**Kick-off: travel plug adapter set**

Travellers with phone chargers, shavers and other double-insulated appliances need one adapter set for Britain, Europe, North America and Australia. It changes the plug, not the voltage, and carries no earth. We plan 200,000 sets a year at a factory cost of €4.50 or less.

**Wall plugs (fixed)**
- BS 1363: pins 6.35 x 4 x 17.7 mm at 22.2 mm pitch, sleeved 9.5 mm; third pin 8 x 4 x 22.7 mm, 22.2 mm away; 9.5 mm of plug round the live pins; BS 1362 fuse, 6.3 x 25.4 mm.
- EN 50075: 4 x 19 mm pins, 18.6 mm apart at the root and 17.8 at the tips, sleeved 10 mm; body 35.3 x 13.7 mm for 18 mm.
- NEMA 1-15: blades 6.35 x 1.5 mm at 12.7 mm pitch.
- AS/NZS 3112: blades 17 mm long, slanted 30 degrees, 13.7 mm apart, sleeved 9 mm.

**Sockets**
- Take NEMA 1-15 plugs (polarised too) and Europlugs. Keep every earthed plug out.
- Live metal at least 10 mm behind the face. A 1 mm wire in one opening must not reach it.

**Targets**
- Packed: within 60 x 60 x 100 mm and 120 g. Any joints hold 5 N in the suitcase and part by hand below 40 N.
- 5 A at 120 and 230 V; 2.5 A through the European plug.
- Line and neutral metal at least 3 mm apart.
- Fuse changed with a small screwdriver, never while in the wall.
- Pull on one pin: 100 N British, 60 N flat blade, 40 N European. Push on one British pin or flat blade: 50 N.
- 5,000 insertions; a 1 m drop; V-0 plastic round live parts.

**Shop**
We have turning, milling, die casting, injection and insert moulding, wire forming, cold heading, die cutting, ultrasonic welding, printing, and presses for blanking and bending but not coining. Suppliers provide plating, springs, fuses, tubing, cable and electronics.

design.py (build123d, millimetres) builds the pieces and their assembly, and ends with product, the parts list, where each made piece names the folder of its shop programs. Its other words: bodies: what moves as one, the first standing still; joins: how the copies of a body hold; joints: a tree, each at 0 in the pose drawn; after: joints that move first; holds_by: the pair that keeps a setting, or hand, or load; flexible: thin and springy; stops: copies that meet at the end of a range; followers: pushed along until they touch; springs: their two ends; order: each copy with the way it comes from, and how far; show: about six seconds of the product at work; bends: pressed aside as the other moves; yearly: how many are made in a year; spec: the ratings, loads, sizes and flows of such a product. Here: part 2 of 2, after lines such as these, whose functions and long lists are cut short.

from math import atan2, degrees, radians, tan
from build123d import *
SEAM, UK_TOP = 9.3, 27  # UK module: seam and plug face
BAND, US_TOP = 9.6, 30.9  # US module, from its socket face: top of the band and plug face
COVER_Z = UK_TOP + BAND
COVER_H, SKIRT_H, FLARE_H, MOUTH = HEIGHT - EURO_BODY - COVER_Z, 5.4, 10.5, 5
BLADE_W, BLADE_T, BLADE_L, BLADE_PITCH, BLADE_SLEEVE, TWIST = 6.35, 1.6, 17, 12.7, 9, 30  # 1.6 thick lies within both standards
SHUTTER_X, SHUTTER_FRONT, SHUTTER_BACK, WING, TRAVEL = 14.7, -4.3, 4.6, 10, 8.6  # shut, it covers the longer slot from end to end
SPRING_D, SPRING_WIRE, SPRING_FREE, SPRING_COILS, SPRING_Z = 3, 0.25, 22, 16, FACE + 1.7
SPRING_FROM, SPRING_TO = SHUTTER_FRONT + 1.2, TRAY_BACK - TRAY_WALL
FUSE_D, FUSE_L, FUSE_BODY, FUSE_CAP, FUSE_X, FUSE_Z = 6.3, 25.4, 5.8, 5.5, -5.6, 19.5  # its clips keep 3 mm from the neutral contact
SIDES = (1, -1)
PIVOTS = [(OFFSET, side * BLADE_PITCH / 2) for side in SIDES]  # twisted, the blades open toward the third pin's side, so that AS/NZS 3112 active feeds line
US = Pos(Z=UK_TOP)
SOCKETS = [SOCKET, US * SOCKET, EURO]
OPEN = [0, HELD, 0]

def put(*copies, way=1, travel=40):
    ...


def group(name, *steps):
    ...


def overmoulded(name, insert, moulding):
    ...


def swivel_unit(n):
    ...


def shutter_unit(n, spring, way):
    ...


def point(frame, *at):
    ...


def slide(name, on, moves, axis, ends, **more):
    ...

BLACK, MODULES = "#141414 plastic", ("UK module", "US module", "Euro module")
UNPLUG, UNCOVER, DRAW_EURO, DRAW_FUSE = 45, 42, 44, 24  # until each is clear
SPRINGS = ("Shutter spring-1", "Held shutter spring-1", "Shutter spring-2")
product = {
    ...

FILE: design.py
    "bodies": {
        "UK module": ["UK base-1", "UK shell-1"],
        "US module": ["US base-1", "US shell-1", "Swivel plate-1", "Wiper-1", "Wiper-2", "Detent spring-1", "Detent spring-2", "Rivet-1", "Rivet-2",
                      "Contact-2", "Contact-3", "Shutter tray-2", SPRINGS[1]],
        "cover": ["Cover-1"],
        "Euro module": ["Euro shell-1", "Euro lid-1", "Euro pin-1", "Euro pin-2", "Euro sleeve-1", "Euro sleeve-2", "Euro contact-1", "Euro contact-2", "Shutter tray-3", SPRINGS[2]],
        "fuse carrier": ["Fuse carrier-1", "Fuse-1"],
        **{f"blade {n}": [f"Blade-{n}", f"Blade sleeve-{n}", f"Swivel-{n}"] for n in (1, 2)},
        **{f"shutter {n}": [f"Shutter-{n}"] for n in (1, 2, 3)},
    },
    "joins": [
        ["UK shell-1", "UK base-1", "weld"], ["US shell-1", "US base-1", "weld"], ["Euro lid-1", "Euro shell-1", "weld"],  # ultrasonic
        ["UK sleeve-1", "UK neutral pin-1", "overmould"], ["UK sleeve-2", "UK line pin-1", "overmould"],
        ["UK neutral pin-1", "Contact-1", "stake"], ["UK line pin-1", "Pin strap-1", "stake"],
        *[[f"Rivet-{n}", strip, "stake"] for n in (1, 2) for strip in (f"Wiper-{n}", f"Contact-{n + 1}", f"Detent spring-{n}")],
        ["Fuse-1", "Fuse carrier-1", "snap"],
        *[[f"Swivel-{n}", f"Blade-{n}", "overmould"] for n in (1, 2)],
        *[[f"Euro sleeve-{n}", f"Euro pin-{n}", "overmould"] for n in (1, 2)],
        *[[f"Euro pin-{n}", f"Euro contact-{n}", "stake"] for n in (1, 2)],
    ],
    "joints": [
        slide("unplug", "UK module", "US module", [0, 0, 1], [0, UNPLUG], at=[0, 0, UK_TOP], comes_out=True, holds_by=["Contact-2", "UK neutral pin-1"]),
        slide("uncover", "US module", "cover", [0, 0, 1], [0, UNCOVER], at=[0, 0, COVER_Z], comes_out=True, holds_by=["Cover-1", "US shell-1"]),
        slide("draw Euro", "cover", "Euro module", [0, 0, 1], [0, DRAW_EURO], at=[0, 0, COVER_Z + COVER_H], comes_out=True, holds_by=["Cover-1", "Euro shell-1"]),
        slide("draw fuse", "UK module", "fuse carrier", [0, 0, 1], [0, DRAW_FUSE], at=[FUSE_X, 0, UK_TOP], comes_out=True, after={"unplug": UNPLUG}, holds_by=["Pin strap-1", "Fuse-1"]),
        *[{"name": f"twist {n}", "type": "hinge", "on": "US module", "moves": f"blade {n}", "at": point(US, *at, US_TOP), "axis": [0, 0, -side],
           "range": [0, TWIST], "after": {"uncover": UNCOVER}, "holds_by": [f"Detent spring-{n}", f"Swivel-{n}"]} for n, at, side in zip((1, 2), PIVOTS, SIDES)],
        *[slide(f"shutter {n}", module, f"shutter {n}", list(Plane(socket).y_dir), [-held, TRAVEL - held], at=point(socket, 0, held, WING))
          for n, module, socket, held in zip((1, 2, 3), MODULES, SOCKETS, OPEN)],
    ],
    "stops": [
        {"joint": "draw fuse", "at": 0, "between": ["Fuse carrier-1", "UK shell-1"]},
        *[{"joint": f"twist {n}", "at": at, "between": [f"Swivel-{n}", "Swivel plate-1"]} for n in (1, 2) for at in (0, TWIST)],
        *[{"joint": f"shutter {n}", "at": at - held, "between": [f"Shutter-{n}", f"Shutter tray-{n}"]} for n, held in zip((1, 2, 3), OPEN) for at in (0, TRAVEL)],
    ],
    "followers": [{"joint": "shutter 2", "between": ["Shutter-2", "UK sleeve-1", "UK neutral pin-1"], "toward": -1}],
    "bends": [["Contact-2", "UK neutral pin-1"], ["Contact-3", "UK line pin-1"], ["Pin strap-1", "Fuse-1"], ["Line contact-1", "Fuse-1"],
              *[[f"Wiper-{n}", f"Blade-{n}"] for n in (1, 2)]],
    "springs": [{"copy": spring, "from": [module, point(socket, 0, SPRING_TO, SPRING_Z)], "to": [f"shutter {n}", point(socket, 0, SPRING_FROM + held, SPRING_Z)]}
                for n, spring, module, socket, held in zip((1, 2, 3), SPRINGS, MODULES, SOCKETS, OPEN)],
    "order": [
        {"put": ["UK shell-1"]},
        put("Pin strap-1", "Contact-1", "UK third pin-1", way=-1, travel=45),
        overmoulded("neutral", "UK neutral pin-1", "UK sleeve-1"), put("@neutral"),
        overmoulded("line", "UK line pin-1", "UK sleeve-2"), put("@line"),
        put("Barrier-1", way=-1), put("Line contact-1", way=-1),
        shutter_unit(1, SPRINGS[0], -1), put("@shutter unit 1", way=-1),
        put("UK base-1", way=-1),
        group("fuse", {"put": ["Fuse carrier-1"]}, {"put": ["Fuse-1"], "from": [1, 0, 0], "travel": 10}), put("@fuse"),
        group("US", {"put": ["US shell-1"]},
              swivel_unit(1), put("@swivel 1", way=-1),
              swivel_unit(2), put("@swivel 2", way=-1),
              group("plate", {"put": ["Swivel plate-1"]},
                    put("Rivet-1", "Rivet-2"), put("Wiper-1", "Wiper-2", way=-1), put("Contact-2", "Contact-3", way=-1),
                    put("Detent spring-1", "Detent spring-2", way=-1)),
              put("@plate", way=-1),
              shutter_unit(2, SPRINGS[1], -1), put("@shutter unit 2", way=-1),
              put("US base-1", way=-1)),
        put("@US"),
        put("Cover-1", travel=50),
        group("Euro", {"put": ["Euro shell-1"]}, put("Euro contact-1", "Euro contact-2"),
              overmoulded("Euro pin 1", "Euro pin-1", "Euro sleeve-1"), put("@Euro pin 1", way=-1),
              overmoulded("Euro pin 2", "Euro pin-2", "Euro sleeve-2"), put("@Euro pin 2", way=-1),
              shutter_unit(3, SPRINGS[2], 1), put("@shutter unit 3"),
              put("Euro lid-1")),
        put("@Euro", travel=50),
    ],
    "show": [
        {"move": {"draw Euro": DRAW_EURO, "uncover": UNCOVER, "unplug": UNPLUG}, "seconds": 2},
        {"move": {"twist 1": TWIST, "twist 2": TWIST, "draw fuse": DRAW_FUSE}, "seconds": 1.2},
        {"move": {"twist 1": 0, "twist 2": 0, "draw fuse": 0}, "seconds": 1.2},
        {"move": {"draw Euro": 0, "uncover": 0, "unplug": 0}, "seconds": 1.8},
    ],
    "spec": {"size": [55.6, 50.8, 88.9], "grams": 109, "volts": 230, "watts": 1150,  # 5 A, unearthed; the European plug is rated 2.5 A
             "loads": [*[{"on": pin, "newtons": 50, "way": [0, 0, -1]} for pin in ("UK line pin-1", "UK third pin-1", "Blade-1")],
                       *[{"on": pin, "newtons": pull, "way": [0, 0, way]} for pin, pull, way in (("UK line pin-1", 100, 1), ("Blade-1", 60, 1), ("Euro pin-1", 40, -1))],
                       {"joint": "twist 1", "newton_metres": 0.1}]},
}
